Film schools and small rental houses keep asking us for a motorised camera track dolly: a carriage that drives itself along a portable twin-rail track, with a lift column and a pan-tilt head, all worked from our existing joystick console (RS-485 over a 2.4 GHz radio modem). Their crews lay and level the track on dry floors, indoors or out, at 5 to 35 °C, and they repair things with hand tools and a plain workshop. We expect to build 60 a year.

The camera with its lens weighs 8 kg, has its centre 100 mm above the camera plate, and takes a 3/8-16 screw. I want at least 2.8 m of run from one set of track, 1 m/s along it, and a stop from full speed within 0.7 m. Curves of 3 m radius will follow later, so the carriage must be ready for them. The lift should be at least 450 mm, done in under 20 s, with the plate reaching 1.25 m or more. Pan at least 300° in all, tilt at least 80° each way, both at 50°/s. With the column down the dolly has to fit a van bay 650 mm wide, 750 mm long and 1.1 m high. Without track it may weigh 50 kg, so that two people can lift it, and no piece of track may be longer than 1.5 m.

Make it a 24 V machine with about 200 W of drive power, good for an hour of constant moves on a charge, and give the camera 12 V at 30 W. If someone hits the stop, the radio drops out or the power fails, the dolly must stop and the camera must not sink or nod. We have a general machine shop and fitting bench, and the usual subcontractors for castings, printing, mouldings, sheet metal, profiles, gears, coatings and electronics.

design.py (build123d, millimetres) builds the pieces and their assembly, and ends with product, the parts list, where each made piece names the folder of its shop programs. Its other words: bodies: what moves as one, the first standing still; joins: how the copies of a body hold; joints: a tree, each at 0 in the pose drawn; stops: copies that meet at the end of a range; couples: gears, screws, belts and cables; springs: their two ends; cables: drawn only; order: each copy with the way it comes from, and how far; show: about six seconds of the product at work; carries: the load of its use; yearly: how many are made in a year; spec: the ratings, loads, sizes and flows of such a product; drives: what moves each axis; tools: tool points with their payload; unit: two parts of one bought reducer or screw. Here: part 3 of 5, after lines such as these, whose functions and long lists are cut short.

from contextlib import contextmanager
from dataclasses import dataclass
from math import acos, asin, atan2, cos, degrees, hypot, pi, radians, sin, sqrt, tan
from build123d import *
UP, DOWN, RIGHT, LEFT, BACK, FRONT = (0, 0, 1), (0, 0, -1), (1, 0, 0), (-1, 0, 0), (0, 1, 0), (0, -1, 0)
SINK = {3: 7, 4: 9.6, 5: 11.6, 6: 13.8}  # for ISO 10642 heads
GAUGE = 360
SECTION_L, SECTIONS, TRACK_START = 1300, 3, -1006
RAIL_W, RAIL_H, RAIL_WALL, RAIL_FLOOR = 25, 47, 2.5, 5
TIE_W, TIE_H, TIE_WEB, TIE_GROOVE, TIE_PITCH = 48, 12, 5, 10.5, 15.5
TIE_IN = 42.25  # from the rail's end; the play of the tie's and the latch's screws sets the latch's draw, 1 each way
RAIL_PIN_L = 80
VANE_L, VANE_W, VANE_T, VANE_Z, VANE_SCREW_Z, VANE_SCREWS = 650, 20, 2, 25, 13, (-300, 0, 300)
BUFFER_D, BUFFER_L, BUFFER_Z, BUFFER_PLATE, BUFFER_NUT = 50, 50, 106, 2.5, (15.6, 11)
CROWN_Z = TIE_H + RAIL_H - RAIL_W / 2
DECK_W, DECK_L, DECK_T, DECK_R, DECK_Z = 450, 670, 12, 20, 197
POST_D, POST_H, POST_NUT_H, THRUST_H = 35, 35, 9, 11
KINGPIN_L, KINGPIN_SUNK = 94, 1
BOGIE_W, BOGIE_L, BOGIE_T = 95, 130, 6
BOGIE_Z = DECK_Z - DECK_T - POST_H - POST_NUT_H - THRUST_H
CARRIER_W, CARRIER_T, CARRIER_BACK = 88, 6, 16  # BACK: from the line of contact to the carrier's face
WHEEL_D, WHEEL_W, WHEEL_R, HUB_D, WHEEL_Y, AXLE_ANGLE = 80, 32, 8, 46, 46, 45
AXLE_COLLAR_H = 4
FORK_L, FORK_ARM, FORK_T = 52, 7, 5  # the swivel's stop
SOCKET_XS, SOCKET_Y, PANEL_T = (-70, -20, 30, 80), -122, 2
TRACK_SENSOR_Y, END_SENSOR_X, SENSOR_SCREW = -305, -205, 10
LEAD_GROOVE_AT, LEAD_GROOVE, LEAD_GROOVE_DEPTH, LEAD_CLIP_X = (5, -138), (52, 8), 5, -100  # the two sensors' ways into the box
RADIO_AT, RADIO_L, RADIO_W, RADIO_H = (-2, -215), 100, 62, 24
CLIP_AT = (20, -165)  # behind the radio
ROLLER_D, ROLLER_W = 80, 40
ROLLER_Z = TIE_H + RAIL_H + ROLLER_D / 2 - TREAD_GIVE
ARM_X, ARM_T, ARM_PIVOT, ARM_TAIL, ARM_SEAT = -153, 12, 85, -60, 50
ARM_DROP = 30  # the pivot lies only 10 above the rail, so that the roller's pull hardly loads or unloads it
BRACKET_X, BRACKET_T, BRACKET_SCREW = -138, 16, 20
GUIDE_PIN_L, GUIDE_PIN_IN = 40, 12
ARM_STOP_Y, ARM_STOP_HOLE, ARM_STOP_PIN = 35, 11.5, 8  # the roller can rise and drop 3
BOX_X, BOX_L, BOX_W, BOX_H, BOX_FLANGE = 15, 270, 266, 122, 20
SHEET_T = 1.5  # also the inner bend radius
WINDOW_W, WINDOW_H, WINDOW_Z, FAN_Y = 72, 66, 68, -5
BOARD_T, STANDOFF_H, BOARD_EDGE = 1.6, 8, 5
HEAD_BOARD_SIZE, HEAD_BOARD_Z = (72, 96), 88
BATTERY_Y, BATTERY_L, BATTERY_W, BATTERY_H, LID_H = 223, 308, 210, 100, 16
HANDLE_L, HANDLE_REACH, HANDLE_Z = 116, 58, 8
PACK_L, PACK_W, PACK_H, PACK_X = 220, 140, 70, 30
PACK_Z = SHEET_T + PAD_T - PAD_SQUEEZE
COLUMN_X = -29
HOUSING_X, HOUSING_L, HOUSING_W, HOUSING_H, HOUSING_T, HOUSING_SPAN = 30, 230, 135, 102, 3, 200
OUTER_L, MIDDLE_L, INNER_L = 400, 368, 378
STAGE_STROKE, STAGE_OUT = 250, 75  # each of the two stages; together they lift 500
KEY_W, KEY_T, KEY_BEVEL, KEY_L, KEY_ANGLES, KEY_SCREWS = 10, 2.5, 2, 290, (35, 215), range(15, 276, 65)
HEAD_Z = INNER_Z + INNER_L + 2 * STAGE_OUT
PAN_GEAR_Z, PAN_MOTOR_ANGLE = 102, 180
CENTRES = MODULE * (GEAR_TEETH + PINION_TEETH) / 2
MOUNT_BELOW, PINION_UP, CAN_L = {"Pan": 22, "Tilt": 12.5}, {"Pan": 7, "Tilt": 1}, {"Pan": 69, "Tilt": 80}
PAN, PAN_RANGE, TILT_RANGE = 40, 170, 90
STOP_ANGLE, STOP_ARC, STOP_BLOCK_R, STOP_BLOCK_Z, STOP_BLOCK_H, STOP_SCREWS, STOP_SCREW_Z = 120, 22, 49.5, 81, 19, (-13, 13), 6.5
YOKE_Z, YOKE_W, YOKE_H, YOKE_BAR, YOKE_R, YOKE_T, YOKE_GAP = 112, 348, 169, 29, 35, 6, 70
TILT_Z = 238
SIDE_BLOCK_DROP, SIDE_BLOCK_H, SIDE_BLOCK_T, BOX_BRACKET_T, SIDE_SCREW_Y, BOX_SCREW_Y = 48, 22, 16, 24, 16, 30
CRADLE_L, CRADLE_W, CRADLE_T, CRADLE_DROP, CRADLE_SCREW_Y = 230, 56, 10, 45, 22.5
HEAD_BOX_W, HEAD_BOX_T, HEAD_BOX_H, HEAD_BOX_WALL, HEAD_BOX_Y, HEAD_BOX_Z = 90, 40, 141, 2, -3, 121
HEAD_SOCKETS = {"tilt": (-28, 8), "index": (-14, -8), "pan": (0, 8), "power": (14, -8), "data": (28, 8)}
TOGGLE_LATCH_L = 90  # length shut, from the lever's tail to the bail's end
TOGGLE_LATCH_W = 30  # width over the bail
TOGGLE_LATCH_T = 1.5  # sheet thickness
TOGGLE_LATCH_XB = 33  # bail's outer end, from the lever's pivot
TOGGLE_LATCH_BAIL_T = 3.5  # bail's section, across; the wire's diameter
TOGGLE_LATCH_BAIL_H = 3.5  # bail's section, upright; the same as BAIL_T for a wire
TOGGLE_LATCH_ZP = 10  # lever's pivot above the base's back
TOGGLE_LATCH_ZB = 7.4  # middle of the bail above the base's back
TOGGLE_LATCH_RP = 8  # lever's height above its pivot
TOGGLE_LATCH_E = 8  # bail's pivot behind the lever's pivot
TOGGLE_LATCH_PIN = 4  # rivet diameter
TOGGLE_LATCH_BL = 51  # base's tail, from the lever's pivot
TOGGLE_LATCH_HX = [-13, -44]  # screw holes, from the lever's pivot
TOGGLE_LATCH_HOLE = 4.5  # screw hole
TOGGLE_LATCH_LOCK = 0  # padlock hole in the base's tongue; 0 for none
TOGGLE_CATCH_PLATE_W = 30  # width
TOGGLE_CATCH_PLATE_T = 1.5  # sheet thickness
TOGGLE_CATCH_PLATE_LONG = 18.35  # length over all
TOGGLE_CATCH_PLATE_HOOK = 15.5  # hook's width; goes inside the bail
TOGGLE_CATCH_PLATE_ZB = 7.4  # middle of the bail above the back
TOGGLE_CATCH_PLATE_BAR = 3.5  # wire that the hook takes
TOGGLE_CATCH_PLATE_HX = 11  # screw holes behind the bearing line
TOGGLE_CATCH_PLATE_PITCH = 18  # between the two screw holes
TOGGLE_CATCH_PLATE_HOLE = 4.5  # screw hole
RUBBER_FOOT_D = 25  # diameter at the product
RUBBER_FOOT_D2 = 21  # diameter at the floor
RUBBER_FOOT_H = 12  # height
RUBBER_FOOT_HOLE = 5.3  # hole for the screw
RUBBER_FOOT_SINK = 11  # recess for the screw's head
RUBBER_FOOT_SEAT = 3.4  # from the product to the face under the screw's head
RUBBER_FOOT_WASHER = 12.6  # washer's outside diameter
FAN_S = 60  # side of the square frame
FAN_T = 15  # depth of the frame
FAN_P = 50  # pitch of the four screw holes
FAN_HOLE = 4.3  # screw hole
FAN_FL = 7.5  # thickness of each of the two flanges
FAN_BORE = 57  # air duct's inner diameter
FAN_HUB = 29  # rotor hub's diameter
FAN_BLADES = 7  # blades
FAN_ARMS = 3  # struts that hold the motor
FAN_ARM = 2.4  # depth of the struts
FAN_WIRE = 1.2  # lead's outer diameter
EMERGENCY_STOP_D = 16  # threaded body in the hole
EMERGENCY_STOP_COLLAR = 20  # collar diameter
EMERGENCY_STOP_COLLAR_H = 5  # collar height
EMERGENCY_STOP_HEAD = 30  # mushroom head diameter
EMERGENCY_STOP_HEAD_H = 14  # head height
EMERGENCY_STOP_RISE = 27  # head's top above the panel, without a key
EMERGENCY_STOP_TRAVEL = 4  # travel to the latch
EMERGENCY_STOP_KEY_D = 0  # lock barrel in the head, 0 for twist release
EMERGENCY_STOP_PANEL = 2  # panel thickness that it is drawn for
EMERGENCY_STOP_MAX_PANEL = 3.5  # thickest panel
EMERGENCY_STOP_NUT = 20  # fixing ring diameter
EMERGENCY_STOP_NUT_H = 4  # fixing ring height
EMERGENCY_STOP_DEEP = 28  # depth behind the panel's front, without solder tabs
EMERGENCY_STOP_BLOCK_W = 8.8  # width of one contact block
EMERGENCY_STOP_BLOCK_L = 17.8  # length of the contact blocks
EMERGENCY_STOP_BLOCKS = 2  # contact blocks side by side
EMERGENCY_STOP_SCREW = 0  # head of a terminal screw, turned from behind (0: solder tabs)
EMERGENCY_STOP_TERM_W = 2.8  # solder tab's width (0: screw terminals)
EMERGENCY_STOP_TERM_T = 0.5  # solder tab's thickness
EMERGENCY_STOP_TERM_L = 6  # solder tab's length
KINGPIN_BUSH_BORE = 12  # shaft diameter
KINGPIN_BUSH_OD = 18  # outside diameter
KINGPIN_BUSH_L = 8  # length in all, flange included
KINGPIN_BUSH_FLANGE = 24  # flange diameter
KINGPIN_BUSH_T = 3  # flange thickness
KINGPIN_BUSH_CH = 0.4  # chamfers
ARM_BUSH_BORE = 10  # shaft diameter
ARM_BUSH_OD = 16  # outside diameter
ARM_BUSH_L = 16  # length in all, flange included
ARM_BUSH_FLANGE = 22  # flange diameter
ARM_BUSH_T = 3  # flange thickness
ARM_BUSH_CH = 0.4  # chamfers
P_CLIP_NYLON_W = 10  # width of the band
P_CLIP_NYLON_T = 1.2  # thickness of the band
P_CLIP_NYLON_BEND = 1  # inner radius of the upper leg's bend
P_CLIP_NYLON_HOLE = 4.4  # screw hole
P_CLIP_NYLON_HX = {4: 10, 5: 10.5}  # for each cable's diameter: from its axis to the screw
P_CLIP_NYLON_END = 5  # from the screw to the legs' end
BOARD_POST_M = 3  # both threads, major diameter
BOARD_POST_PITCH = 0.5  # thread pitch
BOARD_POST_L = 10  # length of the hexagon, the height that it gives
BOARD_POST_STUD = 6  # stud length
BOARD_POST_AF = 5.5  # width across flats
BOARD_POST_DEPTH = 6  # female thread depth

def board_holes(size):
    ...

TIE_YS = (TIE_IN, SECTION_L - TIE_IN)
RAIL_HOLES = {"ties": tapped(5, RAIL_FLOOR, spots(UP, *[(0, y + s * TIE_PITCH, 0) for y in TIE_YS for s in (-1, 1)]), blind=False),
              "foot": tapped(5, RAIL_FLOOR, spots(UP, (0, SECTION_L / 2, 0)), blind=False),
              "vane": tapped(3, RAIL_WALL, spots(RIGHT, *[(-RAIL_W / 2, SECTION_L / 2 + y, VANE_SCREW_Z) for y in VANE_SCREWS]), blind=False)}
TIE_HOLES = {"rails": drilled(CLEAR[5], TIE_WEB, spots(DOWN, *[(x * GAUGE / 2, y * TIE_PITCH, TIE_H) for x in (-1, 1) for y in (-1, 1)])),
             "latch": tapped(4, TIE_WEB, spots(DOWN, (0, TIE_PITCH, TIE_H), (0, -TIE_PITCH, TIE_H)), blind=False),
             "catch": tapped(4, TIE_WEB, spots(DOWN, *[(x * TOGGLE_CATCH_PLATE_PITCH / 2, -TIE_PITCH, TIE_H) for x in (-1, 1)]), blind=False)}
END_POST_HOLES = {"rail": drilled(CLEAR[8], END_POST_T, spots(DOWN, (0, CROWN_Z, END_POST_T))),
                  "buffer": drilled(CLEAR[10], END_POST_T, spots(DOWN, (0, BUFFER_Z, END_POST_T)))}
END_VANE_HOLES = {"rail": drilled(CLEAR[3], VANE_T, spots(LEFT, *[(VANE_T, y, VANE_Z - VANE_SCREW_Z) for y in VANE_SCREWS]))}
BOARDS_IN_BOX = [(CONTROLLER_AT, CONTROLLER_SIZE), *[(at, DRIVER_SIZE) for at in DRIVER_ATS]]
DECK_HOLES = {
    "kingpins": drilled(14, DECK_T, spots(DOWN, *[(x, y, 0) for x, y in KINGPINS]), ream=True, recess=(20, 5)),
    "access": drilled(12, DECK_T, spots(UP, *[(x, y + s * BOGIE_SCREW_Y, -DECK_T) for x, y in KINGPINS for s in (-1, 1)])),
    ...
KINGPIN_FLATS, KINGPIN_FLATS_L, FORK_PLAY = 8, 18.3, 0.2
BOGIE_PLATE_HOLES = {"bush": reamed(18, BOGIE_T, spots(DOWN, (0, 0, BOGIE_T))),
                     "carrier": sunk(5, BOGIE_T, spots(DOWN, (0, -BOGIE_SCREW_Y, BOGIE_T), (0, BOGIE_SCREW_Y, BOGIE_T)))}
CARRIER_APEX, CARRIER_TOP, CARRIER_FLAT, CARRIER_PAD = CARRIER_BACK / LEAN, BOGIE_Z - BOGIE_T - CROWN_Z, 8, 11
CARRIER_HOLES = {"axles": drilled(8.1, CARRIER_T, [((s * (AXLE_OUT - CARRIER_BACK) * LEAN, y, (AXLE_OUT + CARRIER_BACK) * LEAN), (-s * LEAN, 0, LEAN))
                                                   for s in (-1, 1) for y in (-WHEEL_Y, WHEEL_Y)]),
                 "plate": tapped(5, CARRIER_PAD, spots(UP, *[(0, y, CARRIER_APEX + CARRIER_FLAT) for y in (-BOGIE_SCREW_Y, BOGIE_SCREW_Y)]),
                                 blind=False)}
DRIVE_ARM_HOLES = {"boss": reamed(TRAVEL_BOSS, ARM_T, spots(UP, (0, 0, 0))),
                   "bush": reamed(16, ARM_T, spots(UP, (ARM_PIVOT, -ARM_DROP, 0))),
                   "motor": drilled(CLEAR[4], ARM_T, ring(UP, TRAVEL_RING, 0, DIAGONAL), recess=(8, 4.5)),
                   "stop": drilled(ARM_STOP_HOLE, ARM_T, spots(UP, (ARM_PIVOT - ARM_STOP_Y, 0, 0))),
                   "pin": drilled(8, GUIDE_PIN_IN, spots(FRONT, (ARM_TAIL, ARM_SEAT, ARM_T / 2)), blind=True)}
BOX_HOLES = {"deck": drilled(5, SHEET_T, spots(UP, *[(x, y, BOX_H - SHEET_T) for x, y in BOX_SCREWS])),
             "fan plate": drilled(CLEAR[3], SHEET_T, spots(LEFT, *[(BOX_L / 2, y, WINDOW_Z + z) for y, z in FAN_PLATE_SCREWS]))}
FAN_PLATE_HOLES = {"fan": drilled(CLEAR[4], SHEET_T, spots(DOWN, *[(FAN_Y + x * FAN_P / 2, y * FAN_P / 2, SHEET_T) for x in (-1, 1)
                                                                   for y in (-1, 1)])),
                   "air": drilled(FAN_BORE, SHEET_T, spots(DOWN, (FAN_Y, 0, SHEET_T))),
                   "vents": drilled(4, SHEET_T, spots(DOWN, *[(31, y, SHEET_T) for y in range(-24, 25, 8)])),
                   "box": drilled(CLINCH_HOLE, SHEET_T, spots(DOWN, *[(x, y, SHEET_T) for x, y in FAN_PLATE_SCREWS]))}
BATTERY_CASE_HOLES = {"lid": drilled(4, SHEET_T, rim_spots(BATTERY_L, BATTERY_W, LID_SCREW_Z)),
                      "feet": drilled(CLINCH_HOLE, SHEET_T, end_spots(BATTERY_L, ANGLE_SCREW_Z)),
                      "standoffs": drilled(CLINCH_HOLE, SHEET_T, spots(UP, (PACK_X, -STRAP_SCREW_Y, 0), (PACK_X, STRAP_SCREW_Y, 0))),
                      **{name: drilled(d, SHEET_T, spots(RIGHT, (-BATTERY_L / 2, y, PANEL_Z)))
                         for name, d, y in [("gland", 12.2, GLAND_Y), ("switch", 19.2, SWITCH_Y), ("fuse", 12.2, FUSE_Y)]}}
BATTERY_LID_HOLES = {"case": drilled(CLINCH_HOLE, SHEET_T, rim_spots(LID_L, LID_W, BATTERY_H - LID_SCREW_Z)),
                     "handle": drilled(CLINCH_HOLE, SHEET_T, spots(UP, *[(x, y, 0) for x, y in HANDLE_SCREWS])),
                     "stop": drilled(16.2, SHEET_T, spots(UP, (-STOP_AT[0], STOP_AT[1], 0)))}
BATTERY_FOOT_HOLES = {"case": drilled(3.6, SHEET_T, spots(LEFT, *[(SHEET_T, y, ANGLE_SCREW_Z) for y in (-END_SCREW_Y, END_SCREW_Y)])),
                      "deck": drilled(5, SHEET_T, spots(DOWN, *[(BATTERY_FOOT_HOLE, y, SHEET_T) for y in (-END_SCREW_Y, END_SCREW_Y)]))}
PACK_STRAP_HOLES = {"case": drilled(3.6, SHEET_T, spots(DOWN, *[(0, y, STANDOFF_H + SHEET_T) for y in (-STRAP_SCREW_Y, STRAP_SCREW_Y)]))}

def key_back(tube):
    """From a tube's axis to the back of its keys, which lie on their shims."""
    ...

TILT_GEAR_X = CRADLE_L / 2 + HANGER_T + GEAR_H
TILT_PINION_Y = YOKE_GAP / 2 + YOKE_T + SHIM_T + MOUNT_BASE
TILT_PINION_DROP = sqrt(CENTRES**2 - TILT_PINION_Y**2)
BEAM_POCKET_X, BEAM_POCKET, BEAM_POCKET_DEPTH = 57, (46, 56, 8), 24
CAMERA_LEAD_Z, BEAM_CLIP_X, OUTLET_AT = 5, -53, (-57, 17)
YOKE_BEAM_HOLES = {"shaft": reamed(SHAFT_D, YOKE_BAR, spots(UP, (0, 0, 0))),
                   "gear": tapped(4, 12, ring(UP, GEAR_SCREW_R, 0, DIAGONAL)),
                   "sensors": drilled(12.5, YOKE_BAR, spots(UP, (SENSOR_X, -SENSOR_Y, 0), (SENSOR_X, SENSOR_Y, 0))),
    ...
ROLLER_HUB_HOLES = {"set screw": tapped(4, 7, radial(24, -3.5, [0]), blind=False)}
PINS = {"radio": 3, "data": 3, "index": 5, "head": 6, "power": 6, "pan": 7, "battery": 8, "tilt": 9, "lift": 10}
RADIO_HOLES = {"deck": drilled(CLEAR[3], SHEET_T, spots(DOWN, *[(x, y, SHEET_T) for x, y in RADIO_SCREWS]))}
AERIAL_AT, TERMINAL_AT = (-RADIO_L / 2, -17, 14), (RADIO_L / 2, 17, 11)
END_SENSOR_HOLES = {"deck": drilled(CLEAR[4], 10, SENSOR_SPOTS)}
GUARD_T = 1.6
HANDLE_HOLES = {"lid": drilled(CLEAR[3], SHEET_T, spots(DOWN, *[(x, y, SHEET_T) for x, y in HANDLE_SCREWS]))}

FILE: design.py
def make_toggle_latch_base():
    lever = TOGGLE_LATCH_W - 2 * max(TOGGLE_LATCH_BAIL_T, TOGGLE_LATCH_BAIL_H / 1.4) - 2  # width over the lever
    wide = lever - 2 * TOGGLE_LATCH_T - 0.3
    ear = TOGGLE_LATCH_RP - TOGGLE_LATCH_T - 0.3
    with BuildPart() as base:
        with Locations(((ear - TOGGLE_LATCH_BL) / 2, 0, TOGGLE_LATCH_T / 2)):
            Box(TOGGLE_LATCH_BL + ear, wide, TOGGLE_LATCH_T)
        fillet(base.edges().filter_by(Axis.Z).group_by(Axis.X)[0], wide / 3)
        with BuildSketch(Plane.XZ):  # two ears, bent up, carry the pivot
            with Locations((0, TOGGLE_LATCH_ZP)):
                Circle(ear)
            with Locations((0, TOGGLE_LATCH_ZP / 2)):
                Rectangle(2 * ear, TOGGLE_LATCH_ZP)
        extrude(amount=wide / 2, both=True)
        with Locations((0, 0, TOGGLE_LATCH_T + 50)):
            Box(3 * ear, wide - 2 * TOGGLE_LATCH_T, 100, mode=Mode.SUBTRACT)
        with Locations(*[(x, 0, TOGGLE_LATCH_T) for x in TOGGLE_LATCH_HX]):
            Hole(TOGGLE_LATCH_HOLE / 2)
        with Locations(Location((0, 0, TOGGLE_LATCH_ZP), (90, 0, 0))):
            Cylinder(TOGGLE_LATCH_PIN / 2, lever + 1.4)  # the rivet
        for side in (-1, 1):
            with Locations(Location((0, side * (lever / 2 + 0.4), TOGGLE_LATCH_ZP), (90, 0, 0))):
                Cylinder(TOGGLE_LATCH_PIN * 0.8, 0.6)
        if TOGGLE_LATCH_LOCK:  # the tongue stands through the lever
            with BuildSketch(Plane.XZ):
                with Locations((sum(TOGGLE_LATCH_HX) / 2, TOGGLE_LATCH_ZP + TOGGLE_LATCH_RP + TOGGLE_LATCH_LOCK / 2 + 1)):
                    Circle(TOGGLE_LATCH_LOCK / 2 + 2)
                with Locations((sum(TOGGLE_LATCH_HX) / 2, (TOGGLE_LATCH_ZP + TOGGLE_LATCH_RP + TOGGLE_LATCH_LOCK / 2 + 1) / 2)):
                    Rectangle(TOGGLE_LATCH_LOCK + 4, TOGGLE_LATCH_ZP + TOGGLE_LATCH_RP + TOGGLE_LATCH_LOCK / 2 + 1)
                with Locations((sum(TOGGLE_LATCH_HX) / 2, TOGGLE_LATCH_ZP + TOGGLE_LATCH_RP + TOGGLE_LATCH_LOCK / 2 + 1)):
                    Circle(TOGGLE_LATCH_LOCK / 2, mode=Mode.SUBTRACT)
            extrude(amount=TOGGLE_LATCH_T / 2, both=True)
    return base.part


def make_toggle_latch_lever():
    wire = max(TOGGLE_LATCH_BAIL_T, TOGGLE_LATCH_BAIL_H / 1.4)
    wide = TOGGLE_LATCH_W - 2 * wire - 2
    top = TOGGLE_LATCH_ZP + TOGGLE_LATCH_RP
    tail = TOGGLE_LATCH_XB - TOGGLE_LATCH_L
    with BuildPart() as lever:
        with BuildSketch(Plane.XZ):  # the flanges, deep at the pivots
            with Locations((0, TOGGLE_LATCH_ZP)):
                Circle(TOGGLE_LATCH_RP)
            with Locations((-TOGGLE_LATCH_E, TOGGLE_LATCH_ZB)):
                Circle(wire / 2 + TOGGLE_LATCH_T)
            with Locations((0.72 * tail, top - TOGGLE_LATCH_T)):
                Circle(TOGGLE_LATCH_T)
            make_hull()
        extrude(amount=wide / 2, both=True)
        with Locations((tail / 2, 0, top - TOGGLE_LATCH_T - 50)):
            Box(4 * TOGGLE_LATCH_L, wide - 2 * TOGGLE_LATCH_T, 100, mode=Mode.SUBTRACT)
        with Locations((50, 0, top)):
            Box(100, wide - 2 * TOGGLE_LATCH_T, 4 * TOGGLE_LATCH_T, mode=Mode.SUBTRACT)
        with BuildSketch(Plane.XZ):  # the finger tab, bent up a little
            Polygon((0.7 * tail, top - TOGGLE_LATCH_T), (0.85 * tail, top - TOGGLE_LATCH_T), (tail, top + TOGGLE_LATCH_T),
                    (tail, top + 2 * TOGGLE_LATCH_T), (0.85 * tail, top), (0.7 * tail, top), align=None)
        extrude(amount=wide / 2, both=True)
        fillet(lever.edges().filter_by(Axis.Z).group_by(Axis.X)[0], wide / 7)
        with Locations(Location((0, 0, TOGGLE_LATCH_ZP), (90, 0, 0))):
            Cylinder(TOGGLE_LATCH_PIN / 2 + 0.05, 2 * wide, mode=Mode.SUBTRACT)
        with Locations(Location((-TOGGLE_LATCH_E, 0, TOGGLE_LATCH_ZB), (90, 0, 0))):
            Cylinder(wire / 2 + 0.05, 2 * wide, mode=Mode.SUBTRACT)
        if TOGGLE_LATCH_LOCK:  # slot for the padlock's tongue
            near = sum(TOGGLE_LATCH_HX) / 2 + TOGGLE_LATCH_LOCK / 2 + 3.5
            far = -hypot(sum(TOGGLE_LATCH_HX) / 2, TOGGLE_LATCH_RP + TOGGLE_LATCH_LOCK / 2 + 1) - TOGGLE_LATCH_LOCK / 2 - 2.5
            with Locations(((near + far) / 2, 0, top)):
                Box(near - far, TOGGLE_LATCH_T + 1, 4 * TOGGLE_LATCH_T, mode=Mode.SUBTRACT)
    return lever.part


def make_toggle_latch_bail():
    wire = max(TOGGLE_LATCH_BAIL_T, TOGGLE_LATCH_BAIL_H / 1.4)
    y = (TOGGLE_LATCH_W - TOGGLE_LATCH_BAIL_T) / 2
    back = -TOGGLE_LATCH_E - wire / 2
    with BuildPart() as bail:
        with BuildLine():
            path = FilletPolyline((back, -y, TOGGLE_LATCH_ZB), (TOGGLE_LATCH_XB - TOGGLE_LATCH_BAIL_T / 2, -y, TOGGLE_LATCH_ZB),
                                  (TOGGLE_LATCH_XB - TOGGLE_LATCH_BAIL_T / 2, y, TOGGLE_LATCH_ZB), (back, y, TOGGLE_LATCH_ZB), radius=1.3 * wire)
        with BuildSketch(Plane((back, -y, TOGGLE_LATCH_ZB), x_dir=(0, 1, 0), z_dir=(1, 0, 0))):
            if TOGGLE_LATCH_BAIL_T == TOGGLE_LATCH_BAIL_H:
                Circle(TOGGLE_LATCH_BAIL_T / 2)
            else:
                Rectangle(TOGGLE_LATCH_BAIL_T, TOGGLE_LATCH_BAIL_H)
        sweep(path=path)
        for side in (-1, 1):  # the ends turn in, through the lever's flanges
            with Locations(Location((-TOGGLE_LATCH_E, side * (TOGGLE_LATCH_W / 2 - wire - 1 - TOGGLE_LATCH_T + y) / 2, TOGGLE_LATCH_ZB), (90, 0, 0))):
                Cylinder(wire / 2, y - (TOGGLE_LATCH_W / 2 - wire - 1 - TOGGLE_LATCH_T))
    return bail.part


def make_toggle_catch_plate_plate():
    rear = TOGGLE_CATCH_PLATE_LONG - TOGGLE_CATCH_PLATE_T
    top = TOGGLE_CATCH_PLATE_ZB + 0.75 * TOGGLE_CATCH_PLATE_BAR  # where the hook starts to curl over the bail
    with BuildPart() as plate:
        with Locations(((rear + 0.2) / 2, 0, TOGGLE_CATCH_PLATE_T / 2)):
            Box(rear - 0.2, TOGGLE_CATCH_PLATE_W, TOGGLE_CATCH_PLATE_T)
        fillet(plate.edges().filter_by(Axis.Z), 1.5 * TOGGLE_CATCH_PLATE_T)
        with BuildSketch(Plane.XZ):  # the hook, bent up from the plate
            with Locations((-TOGGLE_CATCH_PLATE_T / 2, top / 2 + TOGGLE_CATCH_PLATE_T / 2)):
                Rectangle(TOGGLE_CATCH_PLATE_T, top - TOGGLE_CATCH_PLATE_T)
            with Locations((0, TOGGLE_CATCH_PLATE_T)):
                Circle(TOGGLE_CATCH_PLATE_T)
            with Locations((TOGGLE_CATCH_PLATE_BAR, top)):
                Circle(TOGGLE_CATCH_PLATE_BAR + TOGGLE_CATCH_PLATE_T)
                Circle(TOGGLE_CATCH_PLATE_BAR, mode=Mode.SUBTRACT)
            with Locations((TOGGLE_CATCH_PLATE_BAR + 50, top)):
                Rectangle(100, 6 * TOGGLE_CATCH_PLATE_BAR, mode=Mode.SUBTRACT)
            with Locations((TOGGLE_CATCH_PLATE_BAR / 2, top - 1.5 * TOGGLE_CATCH_PLATE_BAR)):
                Rectangle(TOGGLE_CATCH_PLATE_BAR, 3 * TOGGLE_CATCH_PLATE_BAR, mode=Mode.SUBTRACT)
            with Locations((TOGGLE_CATCH_PLATE_T, TOGGLE_CATCH_PLATE_T / 2)):
                Rectangle(2 * TOGGLE_CATCH_PLATE_T, TOGGLE_CATCH_PLATE_T)
        extrude(amount=TOGGLE_CATCH_PLATE_HOOK / 2, both=True)
        with Locations((TOGGLE_CATCH_PLATE_HX, -TOGGLE_CATCH_PLATE_PITCH / 2, TOGGLE_CATCH_PLATE_T),
                       (TOGGLE_CATCH_PLATE_HX, TOGGLE_CATCH_PLATE_PITCH / 2, TOGGLE_CATCH_PLATE_T)):
            Hole(TOGGLE_CATCH_PLATE_HOLE / 2)
    return plate.part


def make_rubber_foot_foot():
    with BuildPart() as foot:
        with Locations((0, 0, -RUBBER_FOOT_H / 2)):
            Cone(RUBBER_FOOT_D2 / 2, RUBBER_FOOT_D / 2, RUBBER_FOOT_H)
        fillet(foot.edges().group_by(Axis.Z)[0], 0.08 * RUBBER_FOOT_H + 0.3)
        with Locations((0, 0, -RUBBER_FOOT_H / 2)):
            Cylinder(RUBBER_FOOT_HOLE / 2, RUBBER_FOOT_H, mode=Mode.SUBTRACT)
        with Locations((0, 0, -(RUBBER_FOOT_H + RUBBER_FOOT_SEAT) / 2)):
            Cylinder(RUBBER_FOOT_SINK / 2, RUBBER_FOOT_H - RUBBER_FOOT_SEAT, mode=Mode.SUBTRACT)
        with Locations((0, 0, 0.5 - RUBBER_FOOT_SEAT)):
            Cylinder(RUBBER_FOOT_WASHER / 2, 1, mode=Mode.SUBTRACT)  # the washer, moulded in
    return foot.part


def make_rubber_foot_washer():
    with BuildPart() as washer:
        with Locations((0, 0, 0.5 - RUBBER_FOOT_SEAT)):
            Cylinder(RUBBER_FOOT_WASHER / 2, 1)
            Cylinder(RUBBER_FOOT_HOLE / 2, 1, mode=Mode.SUBTRACT)
    return washer.part


def make_fan_frame():
    with BuildPart() as frame:
        with BuildSketch(Plane.XY, Plane.XY.offset(FAN_T - FAN_FL)):
            RectangleRounded(FAN_S, FAN_S, (FAN_S - FAN_P) * 0.42)
        extrude(amount=FAN_FL)
        with Locations((0, 0, FAN_T / 2)):
            Cylinder(FAN_S / 2 - 0.2, FAN_T)
            Cylinder(FAN_BORE / 2, FAN_T, mode=Mode.SUBTRACT)
        with Locations((0, 0, FAN_ARM / 2)):
            Cylinder(FAN_HUB / 2, FAN_ARM)  # motor's base, with the circuit board inside
        reach = (FAN_BORE + 1 - FAN_HUB) / 2 + 1
        for k in range(FAN_ARMS):
            with Locations(Location((0, 0, 0), (0, 0, 360 / FAN_ARMS * k - 90)) * Location((FAN_HUB / 2 - 1 + reach / 2, 0, FAN_ARM / 2))):
                Box(reach, 2 * FAN_WIRE + 1.4, FAN_ARM)
        with Locations(*[(x, y, FAN_T / 2) for x in (-FAN_P / 2, FAN_P / 2) for y in (-FAN_P / 2, FAN_P / 2)]):
            Cylinder(FAN_HOLE / 2, FAN_T, mode=Mode.SUBTRACT)
        with Locations((0, -FAN_HUB / 2 + 1 - FAN_S / 2, FAN_WIRE / 2)):
            Box(2 * FAN_WIRE + 0.1, FAN_S, FAN_WIRE + 0.1, mode=Mode.SUBTRACT)  # the leads' channel, out through the flange
    return frame.part


def make_fan_rotor():
    low, high = FAN_ARM + 0.4, FAN_T - 0.5
    tall, tip = high - low - 0.8, FAN_BORE / 2 - 0.012 * FAN_S - 0.1
    with BuildPart() as blade:
        for r, lean in ((FAN_HUB / 2 - 0.6, 48), (tip + 2, 28)):
            c, s = cos(radians(lean)), sin(radians(lean))
            half = tall / s / 2 * 0.94
            with BuildSketch(Plane((r, 0, (low + high) / 2), (0, c, s), (1, 0, 0))):
                with BuildLine():
                    ThreePointArc((-half, 0), (0, half * 0.14 + 0.5 + FAN_S / 150), (half, 0))
                    ThreePointArc((half, 0), (0, half * 0.14), (-half, 0))
                make_face()
        loft()
        with Locations((0, 0, (low + high) / 2)):
            Cylinder(tip, high - low, mode=Mode.INTERSECT)
    with BuildPart() as rotor:
        with Locations((0, 0, (low + high) / 2)):
            Cylinder(FAN_HUB / 2, high - low)
        fillet(rotor.edges().group_by(Axis.Z)[-1], FAN_HUB * 0.04)
        for k in range(FAN_BLADES):
            add(blade.part.rotate(Axis.Z, 360 / FAN_BLADES * k))
    return rotor.part

def make_emergency_stop_body():
    with BuildPart() as body:
        Cylinder(EMERGENCY_STOP_COLLAR / 2, EMERGENCY_STOP_COLLAR_H, align=(Align.CENTER, Align.CENTER, Align.MIN))
        fillet(body.edges().group_by(Axis.Z)[-1], 1.2)
        Cylinder(EMERGENCY_STOP_D / 2, EMERGENCY_STOP_MAX_PANEL + EMERGENCY_STOP_NUT_H + 2, rotation=(180, 0, 0),
                 align=(Align.CENTER, Align.CENTER, Align.MIN))
        with Locations((0, 0, EMERGENCY_STOP_COLLAR_H)):
            Cylinder(0.41 * EMERGENCY_STOP_D + 0.15, 2 * EMERGENCY_STOP_TRAVEL + 2, mode=Mode.SUBTRACT)  # the head's stem slides here
    return body.part


def make_emergency_stop_head():
    with BuildPart() as head:
        with Locations((0, 0, EMERGENCY_STOP_RISE - EMERGENCY_STOP_HEAD_H / 2)):
            Cylinder(EMERGENCY_STOP_HEAD / 2, EMERGENCY_STOP_HEAD_H)
        fillet(head.edges().group_by(Axis.Z)[-1], 0.5 * EMERGENCY_STOP_HEAD_H)
        fillet(head.edges().group_by(Axis.Z)[0], 1.5)
        with Locations((0, 0, EMERGENCY_STOP_COLLAR_H - 0.8)):
            Cylinder(0.41 * EMERGENCY_STOP_D, EMERGENCY_STOP_RISE - EMERGENCY_STOP_COLLAR_H - 2, align=(Align.CENTER, Align.CENTER, Align.MIN))
        if EMERGENCY_STOP_KEY_D:
            with Locations((0, 0, EMERGENCY_STOP_RISE - 1)):
                Cylinder(EMERGENCY_STOP_KEY_D / 2, 5, align=(Align.CENTER, Align.CENTER, Align.MIN))
            with Locations((0, 0, EMERGENCY_STOP_RISE + 4)):
                Box(2, 0.55 * EMERGENCY_STOP_KEY_D, 6, mode=Mode.SUBTRACT)  # keyway
        else:
            with BuildSketch(Plane.XY.offset(EMERGENCY_STOP_RISE)):  # arrows that show the way to turn
                for a in (0, 120, 240):
                    SlotArc(CenterArc((0, 0), 0.19 * EMERGENCY_STOP_HEAD, a, 60), 0.035 * EMERGENCY_STOP_HEAD)
                    with Locations(Location((0.19 * EMERGENCY_STOP_HEAD * cos(radians(a)), 0.19 * EMERGENCY_STOP_HEAD * sin(radians(a)), 0),
                                            (0, 0, a + 30))):
                        RegularPolygon(0.07 * EMERGENCY_STOP_HEAD, 3)
            extrude(amount=-0.7, mode=Mode.SUBTRACT)
    return head.part


def make_emergency_stop_nut():
    with BuildPart() as nut:
        with Locations((0, 0, -EMERGENCY_STOP_PANEL - EMERGENCY_STOP_NUT_H / 2)):
            Cylinder(EMERGENCY_STOP_NUT / 2, EMERGENCY_STOP_NUT_H)
            with PolarLocations(EMERGENCY_STOP_NUT / 2, 12):
                Cylinder(0.05 * EMERGENCY_STOP_NUT, EMERGENCY_STOP_NUT_H, mode=Mode.SUBTRACT)
            Cylinder(EMERGENCY_STOP_D / 2, EMERGENCY_STOP_NUT_H, mode=Mode.SUBTRACT)
    return nut.part


def make_emergency_stop_contacts():
    top = -EMERGENCY_STOP_MAX_PANEL - EMERGENCY_STOP_NUT_H - 2
    with BuildPart() as contacts:
        with Locations((0, 0, top - 3)):
            Box(EMERGENCY_STOP_COLLAR, EMERGENCY_STOP_COLLAR, 6)  # coupling on the body's end
        fillet(contacts.edges().filter_by(Axis.Z), 2)
        with Locations((0, 0, (top - 6 - EMERGENCY_STOP_DEEP) / 2)):
            with GridLocations(EMERGENCY_STOP_BLOCK_W, 0, EMERGENCY_STOP_BLOCKS, 1):
                Box(EMERGENCY_STOP_BLOCK_W - 0.3, EMERGENCY_STOP_BLOCK_L, EMERGENCY_STOP_DEEP + top - 6)
        if EMERGENCY_STOP_SCREW:
            with GridLocations(EMERGENCY_STOP_BLOCK_W, EMERGENCY_STOP_BLOCK_L, EMERGENCY_STOP_BLOCKS, 2):
                with Locations((0, 0, 8 - EMERGENCY_STOP_DEEP)):
                    Box(4.5, 12, 4.5, mode=Mode.SUBTRACT)  # the wire goes in at the block's end
            with GridLocations(EMERGENCY_STOP_BLOCK_W, EMERGENCY_STOP_BLOCK_L - 10, EMERGENCY_STOP_BLOCKS, 2):
                with Locations((0, 0, -EMERGENCY_STOP_DEEP)):
                    Cylinder(EMERGENCY_STOP_SCREW / 2 + 0.5, 6, mode=Mode.SUBTRACT)
                with Locations((0, 0, 2.2 - EMERGENCY_STOP_DEEP)):
                    Cylinder(EMERGENCY_STOP_SCREW / 2, 2.4)  # terminal screw, sunk
                with Locations((0, 0, 1 - EMERGENCY_STOP_DEEP)):
                    Box(EMERGENCY_STOP_SCREW, 1, 1.6, mode=Mode.SUBTRACT)
        else:
            with Locations((0, 0, -EMERGENCY_STOP_DEEP - EMERGENCY_STOP_TERM_L / 2)):
                with GridLocations(EMERGENCY_STOP_BLOCK_W, EMERGENCY_STOP_BLOCK_L - 1.6 * EMERGENCY_STOP_TERM_W, EMERGENCY_STOP_BLOCKS, 2):
                    Box(EMERGENCY_STOP_TERM_W, EMERGENCY_STOP_TERM_T, EMERGENCY_STOP_TERM_L)
    return contacts.part


def make_kingpin_bush():
    with BuildPart() as bush:
        with Locations((0, 0, KINGPIN_BUSH_T - KINGPIN_BUSH_L)):
            Cylinder(KINGPIN_BUSH_OD / 2, KINGPIN_BUSH_L, align=(Align.CENTER, Align.CENTER, Align.MIN))
        Cylinder(KINGPIN_BUSH_FLANGE / 2, KINGPIN_BUSH_T, align=(Align.CENTER, Align.CENTER, Align.MIN))
        Cylinder(KINGPIN_BUSH_BORE / 2, 3 * KINGPIN_BUSH_L, mode=Mode.SUBTRACT)
        rims = bush.edges().filter_by(GeomType.CIRCLE).group_by(Axis.Z)
        chamfer(rims[0] + rims[-1], KINGPIN_BUSH_CH)
    return bush.part


def make_arm_bush():
    with BuildPart() as bush:
        with Locations((0, 0, ARM_BUSH_T - ARM_BUSH_L)):
            Cylinder(ARM_BUSH_OD / 2, ARM_BUSH_L, align=(Align.CENTER, Align.CENTER, Align.MIN))
        Cylinder(ARM_BUSH_FLANGE / 2, ARM_BUSH_T, align=(Align.CENTER, Align.CENTER, Align.MIN))
        Cylinder(ARM_BUSH_BORE / 2, 3 * ARM_BUSH_L, mode=Mode.SUBTRACT)
        rims = bush.edges().filter_by(GeomType.CIRCLE).group_by(Axis.Z)
        chamfer(rims[0] + rims[-1], ARM_BUSH_CH)
    return bush.part


def make_p_clip_nylon_band(d):
    r, b = d / 2 + P_CLIP_NYLON_T / 2, P_CLIP_NYLON_BEND + P_CLIP_NYLON_T / 2  # to the middle of the band: the loop, the upper leg's bend
    tip = P_CLIP_NYLON_HX[d] + P_CLIP_NYLON_END
    zl, zu = r + P_CLIP_NYLON_T / 2, 1.5 * P_CLIP_NYLON_T + 0.2
    fall = asin((zl - zu - b) / (r + b))
    xb = (r + b) * cos(fall)
    deg = degrees(fall)
    with BuildPart() as band:
        with BuildLine(Plane.XZ) as path:
            Line((tip, P_CLIP_NYLON_T / 2), (0, P_CLIP_NYLON_T / 2))
            CenterArc((0, zl), r, -90, -270 - deg)
            CenterArc((xb, zu + b), b, 180 - deg, 90 + deg)
            Line((xb, zu), (tip, zu))
        with BuildSketch(Plane(origin=(tip, 0, P_CLIP_NYLON_T / 2), x_dir=(0, 1, 0), z_dir=(-1, 0, 0))):
            Rectangle(P_CLIP_NYLON_W, P_CLIP_NYLON_T)
        sweep(path=path.line)
        with Locations((P_CLIP_NYLON_HX[d], 0)):
            Cylinder(P_CLIP_NYLON_HOLE / 2, 10, mode=Mode.SUBTRACT)
        fillet(band.edges().filter_by(Axis.Z).group_by(Axis.X)[-1], 0.4 * P_CLIP_NYLON_W)  # the legs' rounded ends
    return band.part


def make_board_post_standoff():
    up, down = (Align.CENTER, Align.CENTER, Align.MIN), (Align.CENTER, Align.CENTER, Align.MAX)
    with BuildPart() as standoff:
        Cylinder(0.59 * BOARD_POST_AF, BOARD_POST_L, align=up)
        chamfer(standoff.edges().filter_by(GeomType.CIRCLE), 0.08 * BOARD_POST_AF)  # turned ends, which cut the hexagon's corners
        with BuildSketch():
            RegularPolygon(BOARD_POST_AF / 2, 6, major_radius=False, rotation=30)
        extrude(amount=BOARD_POST_L, mode=Mode.INTERSECT)
        with Locations((0, 0, BOARD_POST_L)):
            Cylinder(BOARD_POST_M / 2, BOARD_POST_DEPTH, align=down, mode=Mode.SUBTRACT)  # female thread, at its major diameter
        Cylinder(BOARD_POST_M / 2 - 0.65 * BOARD_POST_PITCH, 1.5 * BOARD_POST_PITCH, align=down)  # undercut
        with Locations((0, 0, -1.5 * BOARD_POST_PITCH)):
            Cylinder(BOARD_POST_M / 2, BOARD_POST_STUD - 1.5 * BOARD_POST_PITCH, align=down)  # stud
        chamfer(standoff.edges().group_by(Axis.Z)[0], 0.6 * BOARD_POST_PITCH)
    return standoff.part


# ---------------------------------------------------------------- where each copy sits, in the order of assembly

# Screws, set screws, collars and ring nuts that have no lock nut go in with medium thread-locker, which isn't listed as a join
PLACES, BODIES, JOINS, ORDER = {}, {"track": []}, [], []
BENCH = [ORDER]


def place_copy(piece, body, place):
    PLACES.setdefault(piece, []).append(place)
    name = f"{piece}-{len(PLACES[piece])}"
    BODIES.setdefault(body, []).append(name)
    return name


def point(place, *local):
    return [round(c, 3) for c in (place * Pos(*local)).position]


def heading(place, way=UP):
    return [round(c, 5) for c in (place * Pos(way)).position - place.position]


def put(piece, body, place, way=UP, travel=80, **joins):
    """One copy, brought in from a way in its own coordinates; press=, glue= and the like name what it is joined to."""
    name = place_copy(piece, body, place)
    BENCH[-1].append({"put": [name], "from": heading(place, way), "travel": travel})
    JOINS.extend([name, other, how] for how, other in joins.items())
    return name


def put_unit(place, parts, way=UP, travel=80):
    """The parts of one bought unit, {piece: body} or {piece: (body, offset)}, in one step."""
    parts = {piece: (what, Location()) if isinstance(what, str) else what for piece, what in parts.items()}
    names = [place_copy(piece, body, place * offset) for piece, (body, offset) in parts.items()]
    BENCH[-1].append({"put": names, "from": heading(place, way), "travel": travel})
    return names


def by_path(*moves):
    """The last step comes in by several straight moves, given from its place outward."""
    BENCH[-1][-1] = {"put": BENCH[-1][-1]["put"], "path": [list(move) for move in moves]}


def put_bearing(size, place, inner_body, outer_body, seat=None, way=UP, travel=40):
    inner, outer = put_unit(place, {f"Bearing {size} inner": inner_body, f"Bearing {size} outer": outer_body}, way, travel)
    JOINS.extend([[outer, seat, "press"]] if seat else [])
    return inner, outer


def seats(place, row, lift=0.0):
    """Where heads or nuts bear in a row of holes, z outward."""
    return [place * Plane(hole.at, z_dir=-Vector(hole.way)).location * Pos(Z=lift - hole.recess[1]) for hole in row]


def screws(kind, m, length, body, place, row, lift=0.0):
    if kind == "Countersunk screw":
        lift -= SINK[m] / 2 - 1.12 * m
    return [put(f"{kind} M{m}x{length}", body, seat, travel=length + 8) for seat in seats(place, row, lift)]


@contextmanager
def group(name, way=UP, travel=150):
    """What is built aside, and then brought in as one."""
    BENCH.append([])
    yield
    steps = BENCH.pop()
    BENCH[-1] += [{"group": name, "steps": steps}, {"put": ["@" + name], "from": list(way), "travel": travel}]


OVER, ABOUT, ON_EDGE = Rot(X=180), Rot(Z=180), Plane.YZ.location
DECK = Pos(Z=DECK_Z)
BOX = Pos(BOX_X, 0, DECK_Z - DECK_T - BOX_H)
ARM = Pos(ARM_X, 0, ROLLER_Z) * ON_EDGE
FAN_PLATE = BOX * Pos(BOX_L / 2 - 2 * SHEET_T, 0, WINDOW_Z) * ON_EDGE
BOARD_PLACES = [Pos(x, y, DECK_Z - DECK_T - BOARD_POST_L) * OVER for (x, y), _ in BOARDS_IN_BOX]
BATTERY = DECK * Pos(Y=BATTERY_Y)
HANDLE = BATTERY * Pos(Z=BATTERY_H)
LID = HANDLE * Rot(Y=180)
STOP_SEAT, = seats(LID, BATTERY_LID_HOLES["stop"])
RADIO = DECK * Pos(*RADIO_AT)
CLIP = DECK * Pos(*CLIP_AT) * Rot(Z=90)
END_SENSOR = DECK * Pos(END_SENSOR_X, 0, -DECK_T) * Rot(Z=-90)
LEAD_CLIP = DECK * Pos(LEAD_CLIP_X, 0, -DECK_T) * OVER * Rot(Z=90)
HOUSING = DECK * Pos(X=HOUSING_X)
COLUMN, MIDDLE, INNER = (Pos(COLUMN_X, 0, stage * STAGE_OUT) for stage in range(3))
HEAD = Pos(COLUMN_X, 0, HEAD_Z)
YOKE = HEAD * Rot(Z=PAN)
PAN_GEAR = YOKE * Pos(Z=PAN_GEAR_Z)
PAN_MOUNT = PAN_GEAR * Rot(Z=PAN_MOTOR_ANGLE - PAN) * Pos(CENTRES, 0, -MOUNT_BELOW["Pan"])
STOP_BLOCK = HEAD * Rot(Z=STOP_ANGLE) * Pos(Z=STOP_BLOCK_Z)
BEAM = YOKE * Pos(Z=YOKE_Z)
BEAM_CLIP = BEAM * Pos(BEAM_CLIP_X, 0, BEAM_POCKET_DEPTH) * OVER * Rot(Z=90)
OUTLET, = seats(BEAM, YOKE_BEAM_HOLES["outlet"])
RIGHT_ARM, LEFT_ARM = (YOKE * Pos(Z=TILT_Z) * turn * ON_EDGE for turn in (Location(), ABOUT))
TILT_GEAR = RIGHT_ARM * Pos(Z=-TILT_GEAR_X)
TILT_MOUNT = TILT_GEAR * Pos(TILT_PINION_Y, -TILT_PINION_DROP, -MOUNT_BELOW["Tilt"])
CRADLE = YOKE * Pos(Z=TILT_Z - CRADLE_DROP)
HEAD_BOX = YOKE * Pos(-YOKE_W / 2 - BOX_BRACKET_T - HEAD_BOX_T / 2, HEAD_BOX_Y, HEAD_BOX_Z) * Rot(Z=-90)
HEAD_BOARD = HEAD_BOX * Pos(0, HEAD_BOX_T / 2 - STANDOFF_H, HEAD_BOARD_Z) * Rot(X=90)
DECK_PORTS = dict(zip(("head", "radio", "battery", "lift"), (DECK * Pos(x, SOCKET_Y, -PANEL_T) for x in SOCKET_XS)))
HEAD_PORTS = {name: HEAD_BOX * Pos(x, y) * OVER for name, (x, y) in HEAD_SOCKETS.items()}
LINE_PLUG = YOKE * Pos(-211, -4, -57) * Rot(Y=-11)
AXLES = {}


def lay_track():
    for k in range(SECTIONS):
        start = Pos(Y=TRACK_START + k * SECTION_L)
        with group(f"track section {k + 1}", BACK, RAIL_PIN_L):
            ties = [start * Pos(Y=y) for y in TIE_YS]
            for tie in ties:
                put("Tie", "track", tie)
            for x in (-GAUGE / 2, GAUGE / 2):
                rail = put("Rail", "track", start * Pos(x, 0, TIE_H))
                put_unit(start * Pos(x, SECTION_L / 2, TIE_H), {"Rubber foot": "track", "Rubber foot washer": "track"}, DOWN)
                screws("Button screw", 5, 8, "track", start * Pos(x, 0, TIE_H), RAIL_HOLES["foot"], RUBBER_FOOT_SEAT)
                ends = [(start * Pos(x, SECTION_L) * ABOUT * Rot(X=90), k == SECTIONS - 1)] + [(start * Pos(X=x) * Rot(X=90), True)] * (k == 0)
                for end, closed in ends:
                    put("Rail pin", "track", end * Pos(0, CROWN_Z, -RAIL_PIN_L * (1 if closed else 0.5)), travel=100, glue=rail)
                    if closed:
                        put("End post", "track", end)
                        screws("Cap screw", 8, 25, "track", end, END_POST_HOLES["rail"])
                        put_unit(end * Pos(Y=BUFFER_Z) * OVER,
                                 {"Buffer back": "track", "Buffer": "track", "Buffer face": ("track", Pos(Z=BUFFER_L) * OVER)}, travel=20)
                        screws("Cap screw", 10, 20, "track", end, END_POST_HOLES["buffer"])
            if k in (0, SECTIONS - 1):
                vane = start * Pos(-(GAUGE + RAIL_W) / 2, SECTION_L / 2, TIE_H + VANE_Z) * Rot(Y=180)
                put("End vane", "track", vane, RIGHT)
                screws("Button screw", 3, 6, "track", vane, END_VANE_HOLES["rail"])
            for tie in ties:
                for seat in seats(tie, TIE_HOLES["rails"], -TIE_WEB):
                    put("Button screw M5x10", "track", seat * OVER, travel=20)
    for k in range(1, SECTIONS):
        joint = Pos(0, TRACK_START + k * SECTION_L)
        near, far = joint * Pos(Y=-TIE_IN), joint * Pos(Y=TIE_IN)
        put("Catch plate", "track", far * Pos(0, -TIE_PITCH - TOGGLE_CATCH_PLATE_HX, TIE_H) * Rot(Z=90))
        screws("Button screw", 4, 6, "track", far, TIE_HOLES["catch"], TOGGLE_CATCH_PLATE_T)
        put_unit(near * Pos(0, TIE_PITCH - TOGGLE_LATCH_HX[0], TIE_H) * Rot(Z=90),
                 {"Latch base": "track", "Latch lever": "track", "Latch bail": "track"})
        by_path((0, 6, 0), (0, 0, 40))
        for seat in seats(near, TIE_HOLES["latch"], TOGGLE_LATCH_T):
            put("Button screw M4x6", "track", seat)
            by_path((0, 0, 7), (0, -TOGGLE_LATCH_L, 0))


def fit_bogie(number, x, y):
    """Curves are laid 1.3 under gauge at a radius of 3 m, so that no pivot needs to float."""
    body, axis = f"bogie {number}", Pos(x, y)
    plate, carrier = axis * Pos(Z=BOGIE_Z - BOGIE_T), axis * Pos(Z=CROWN_Z)
    tip = DECK_Z - KINGPIN_SUNK - KINGPIN_L
    put("Kingpin", "carriage", axis * Pos(Z=tip), travel=100)
    put("Post", "carriage", axis * Pos(Z=DECK_Z - DECK_T - POST_H), DOWN, 100)
    put("Post nut", "carriage", axis * Pos(Z=BOGIE_Z + THRUST_H), DOWN)
    put_unit(axis * Pos(Z=BOGIE_Z), {"Thrust housing washer": body, "Thrust balls": ("carriage", Pos(Z=3.5)),
                                     "Thrust shaft washer": ("carriage", Pos(Z=THRUST_H - 3.5))}, DOWN)
    with group(body + " plate with bush", DOWN):
        name = put("Bogie plate", body, plate)
        put("Kingpin bush", body, plate * OVER, press=name)
    fork = axis * Pos(Z=tip + KINGPIN_FLATS_L - FORK_T)
    put("Swivel stop", "carriage", fork, DOWN)
    put("Lock nut M10", "carriage", fork * OVER)
    with group(body + " carrier with wheels", DOWN):
        put("Wheel carrier", body, carrier)
        for axle in seats(carrier, CARRIER_HOLES["axles"]):
            wheel, hub_at = f"wheel {len(AXLES) + 1}", axle * Pos(Z=AXLE_COLLAR_H)
            AXLES[wheel] = (body, hub_at * Pos(Z=WHEEL_W / 2))
            put("Axle collar", body, axle, travel=10)
            with group(wheel + " with bearings", heading(axle), 60):
                hub = put("Wheel hub", wheel, hub_at)
                put("Tyre", wheel, hub_at, overmould=hub)  # moulded in place, not pushed on
                put_bearing(608, hub_at, body, wheel, hub, DOWN)
                put("Wheel spacer", body, hub_at * Pos(Z=7))
                put_bearing(608, hub_at * Pos(Z=WHEEL_W - 7), body, wheel, hub)
            put("Axle collar", body, hub_at * Pos(Z=WHEEL_W))
            put("Cap screw M8x60", body, hub_at * Pos(Z=WHEEL_W + AXLE_COLLAR_H))
            put("Lock nut M8", body, axle * Pos(Z=-CARRIER_T) * OVER, travel=15)
        for seat in seats(carrier, CARRIER_HOLES["plate"], -CARRIER_PAD):
            put("Carrier spacer", body, seat * OVER)
    for seat in seats(plate, BOGIE_PLATE_HOLES["carrier"], 1.12 * 5 - SINK[5] / 2):
        put("Countersunk screw M5x50", body, seat, travel=130)


def fit_travel_drive():
    pivot = Pos(BRACKET_X, ARM_PIVOT, ROLLER_Z - ARM_DROP) * ON_EDGE
    bracket = put("Drive bracket", "carriage", pivot, FRONT)
    screws("Countersunk screw", 6, 20, "carriage", DECK, DECK_HOLES["bracket"])
    with group("travel drive", DOWN):
        arm = put("Drive arm", "drive arm", ARM)
        put("Arm bush", "drive arm", ARM * Pos(ARM_PIVOT, -ARM_DROP, ARM_T), press=arm)
        seat, = seats(ARM, DRIVE_ARM_HOLES["pin"])
        put(f"Spring pin 8x{GUIDE_PIN_L}", "drive arm", seat * Pos(Z=-GUIDE_PIN_IN), press=arm)
        put("Drive spring", "drive arm", seat)
        put_unit(ARM * Pos(Z=ARM_T) * OVER, {"Travel motor": "drive arm", "Travel motor shaft": "roller"}, DOWN)
        screws("Cap screw", 4, 16, "drive arm", ARM, DRIVE_ARM_HOLES["motor"])
        roller = Pos(-GAUGE / 2 + ROLLER_W / 2, 0, ROLLER_Z) * ON_EDGE * OVER
        put_unit(roller, {"Roller hub": "roller", "Roller tread": "roller"})
        screws("Set screw", 4, 6, "roller", roller, ROLLER_HUB_HOLES["set screw"], -1)
    put("Shoulder screw", "carriage", pivot * OVER)
    put(f"Spring pin {ARM_STOP_PIN}x30", "carriage", pivot * Pos(-ARM_STOP_Y, ARM_DROP, BRACKET_T) * OVER, press=bracket)


def fit_sockets(body, ports):
    for name, port in ports.items():
        put(f"Panel socket {PINS[name]}-pole", body, port, DOWN, 30)
        put("Socket nut", body, port * Pos(Z=PANEL_T), travel=20)


def fit_lead_clip(body, place):
    put("Lead clip", body, place, travel=40)
    put("Button screw M4x8", body, place * Pos(P_CLIP_NYLON_HX[4], 0, 2 * P_CLIP_NYLON_T + 0.2), travel=40)


def fit_electronics():
    """All is wired in the open, and the box goes on last. On the track it drops far enough to bare every plug."""
    fit_sockets("carriage", DECK_PORTS)
    put("Track sensor", "carriage", DECK * Pos(0, TRACK_SENSOR_Y, -DECK_T), DOWN)
    screws("Countersunk screw", 5, 20, "carriage", DECK, DECK_HOLES["track sensor"])
    put("End sensor", "carriage", END_SENSOR, DOWN, 20)
    screws("Button screw", 4, 16, "carriage", END_SENSOR, END_SENSOR_HOLES["deck"])
    fit_lead_clip("carriage", LEAD_CLIP)
    for seat in seats(DECK, DECK_HOLES["boards"]):
        put("Board post", "carriage", seat, travel=20)
    for piece, place, (_, size) in zip(("Controller board", "Driver board", "Driver board"), BOARD_PLACES, BOARDS_IN_BOX):
        put(piece, "carriage", place, travel=BOX_H)
        for x, y in board_holes(size):
            put("Button screw M3x6", "carriage", place * Pos(x, y, BOARD_T), travel=BOX_H)
    fit_travel_drive()
    with group("box with fan", DOWN):
        put("Electronics box", "carriage", BOX)
        with group("fan", UP):
            clinch_nuts(put("Fan plate", "carriage", FAN_PLATE), FAN_PLATE, FAN_PLATE_HOLES["box"])
            put_unit(FAN_PLATE * Pos(FAN_Y, 0, -FAN_T), {"Fan frame": "carriage", "Fan rotor": "fan rotor"}, DOWN)
            put("Fan guard", "carriage", FAN_PLATE * Pos(FAN_Y, 0, SHEET_T))
            screws("Button screw", 4, 25, "carriage", FAN_PLATE, FAN_PLATE_HOLES["fan"], GUARD_T)
            for seat in seats(FAN_PLATE, FAN_PLATE_HOLES["fan"], -SHEET_T - FAN_T):
                put("Nut M4", "carriage", seat * OVER)
        by_path((-30, 0, 0), (0, 0, BOX_H))
        screws("Button screw", 3, 6, "carriage", BOX, BOX_HOLES["fan plate"])
    screws("Button screw", 4, 8, "carriage", BOX, BOX_HOLES["deck"])
    put_unit(RADIO, {"Radio": "carriage", "Radio terminal": ("carriage", Pos(TERMINAL_AT))})
    screws("Button screw", 3, 6, "carriage", RADIO, RADIO_HOLES["deck"])
    put("Aerial", "carriage", RADIO * Pos(AERIAL_AT), LEFT)
    put("Cable clip", "carriage", CLIP)
    screws("Button screw", 4, 12, "carriage", DECK, DECK_HOLES["clip"], 2 * P_CLIP_NYLON_T + 0.2)


def clinch_nuts(sheet, place, row):
    for seat in seats(place, row, -SHEET_T):
        put("Clinch nut", "carriage", seat * OVER, travel=20, press=sheet)


def fit_battery():
    with group("battery"):
        case = put("Battery case", "carriage", BATTERY)
        for seat in seats(BATTERY, BATTERY_CASE_HOLES["standoffs"]):
            put("Clinch standoff", "carriage", seat * OVER, DOWN, press=case)
        clinch_nuts(case, BATTERY, BATTERY_CASE_HOLES["feet"])
        for row, piece in [("gland", "Gland"), ("switch", "Main switch"), ("fuse", "Fuse holder")]:
            seat, = seats(BATTERY, BATTERY_CASE_HOLES[row])
            put(piece, "carriage", seat)
            put(piece + " nut", "carriage", seat * Pos(Z=-SHEET_T) * OVER, travel=40)
        put("Pack pad", "carriage", BATTERY * Pos(PACK_X, 0, SHEET_T), travel=BATTERY_H, glue=case)
        put("Cell pack", "carriage", BATTERY * Pos(PACK_X, 0, PACK_Z), travel=BATTERY_H)
        put("Pack strap", "carriage", BATTERY * Pos(X=PACK_X), travel=BATTERY_H)
        screws("Button screw", 3, 6, "carriage", BATTERY * Pos(X=PACK_X), PACK_STRAP_HOLES["case"])
        with group("battery lid with nuts"):
            clinch_nuts(put("Battery lid", "carriage", LID), LID, BATTERY_LID_HOLES["case"] + BATTERY_LID_HOLES["handle"])
            put_unit(STOP_SEAT, {"Stop body": "carriage", "Stop button": "stop button"})
            put("Stop nut", "carriage", STOP_SEAT * Pos(Z=EMERGENCY_STOP_PANEL - SHEET_T), DOWN, 40)
            put("Stop contacts", "carriage", STOP_SEAT, DOWN, 40)
        screws("Button screw", 3, 6, "carriage", BATTERY, BATTERY_CASE_HOLES["lid"])
        put_unit(HANDLE, {"Handle base": "carriage", "Handle bail": ("handle", Pos(Z=HANDLE_Z)),
                          "Handle grip": ("handle", Pos(0, HANDLE_REACH, HANDLE_Z) * ON_EDGE)})
        screws("Button screw", 3, 6, "carriage", HANDLE, HANDLE_HOLES["lid"])
        feet = [BATTERY * turn * Pos(X=BATTERY_L / 2) for turn in (Location(), ABOUT)]
        for foot in feet:
            put("Battery foot", "carriage", foot, RIGHT)
            screws("Button screw", 3, 6, "carriage", foot, BATTERY_FOOT_HOLES["case"])
    for foot in feet:
        screws("Cap screw", 4, 12, "carriage", foot, BATTERY_FOOT_HOLES["deck"])


def keyed_tube(piece, body, stage, d, z, key_z, table):
    put(piece, body, stage * Pos(Z=z))
    for angle in KEY_ANGLES:
        back = stage * Rot(Z=angle) * Pos(key_back(d), 0, key_z)
        put("Key shim", body, back * Pos(Z=KEY_L / 2) * ON_EDGE, BACK, OUTER_L)
        put("Guide key", body, back, travel=OUTER_L)
    screws("Countersunk screw", 3, 6, body, stage * Pos(Z=z), table["key"])
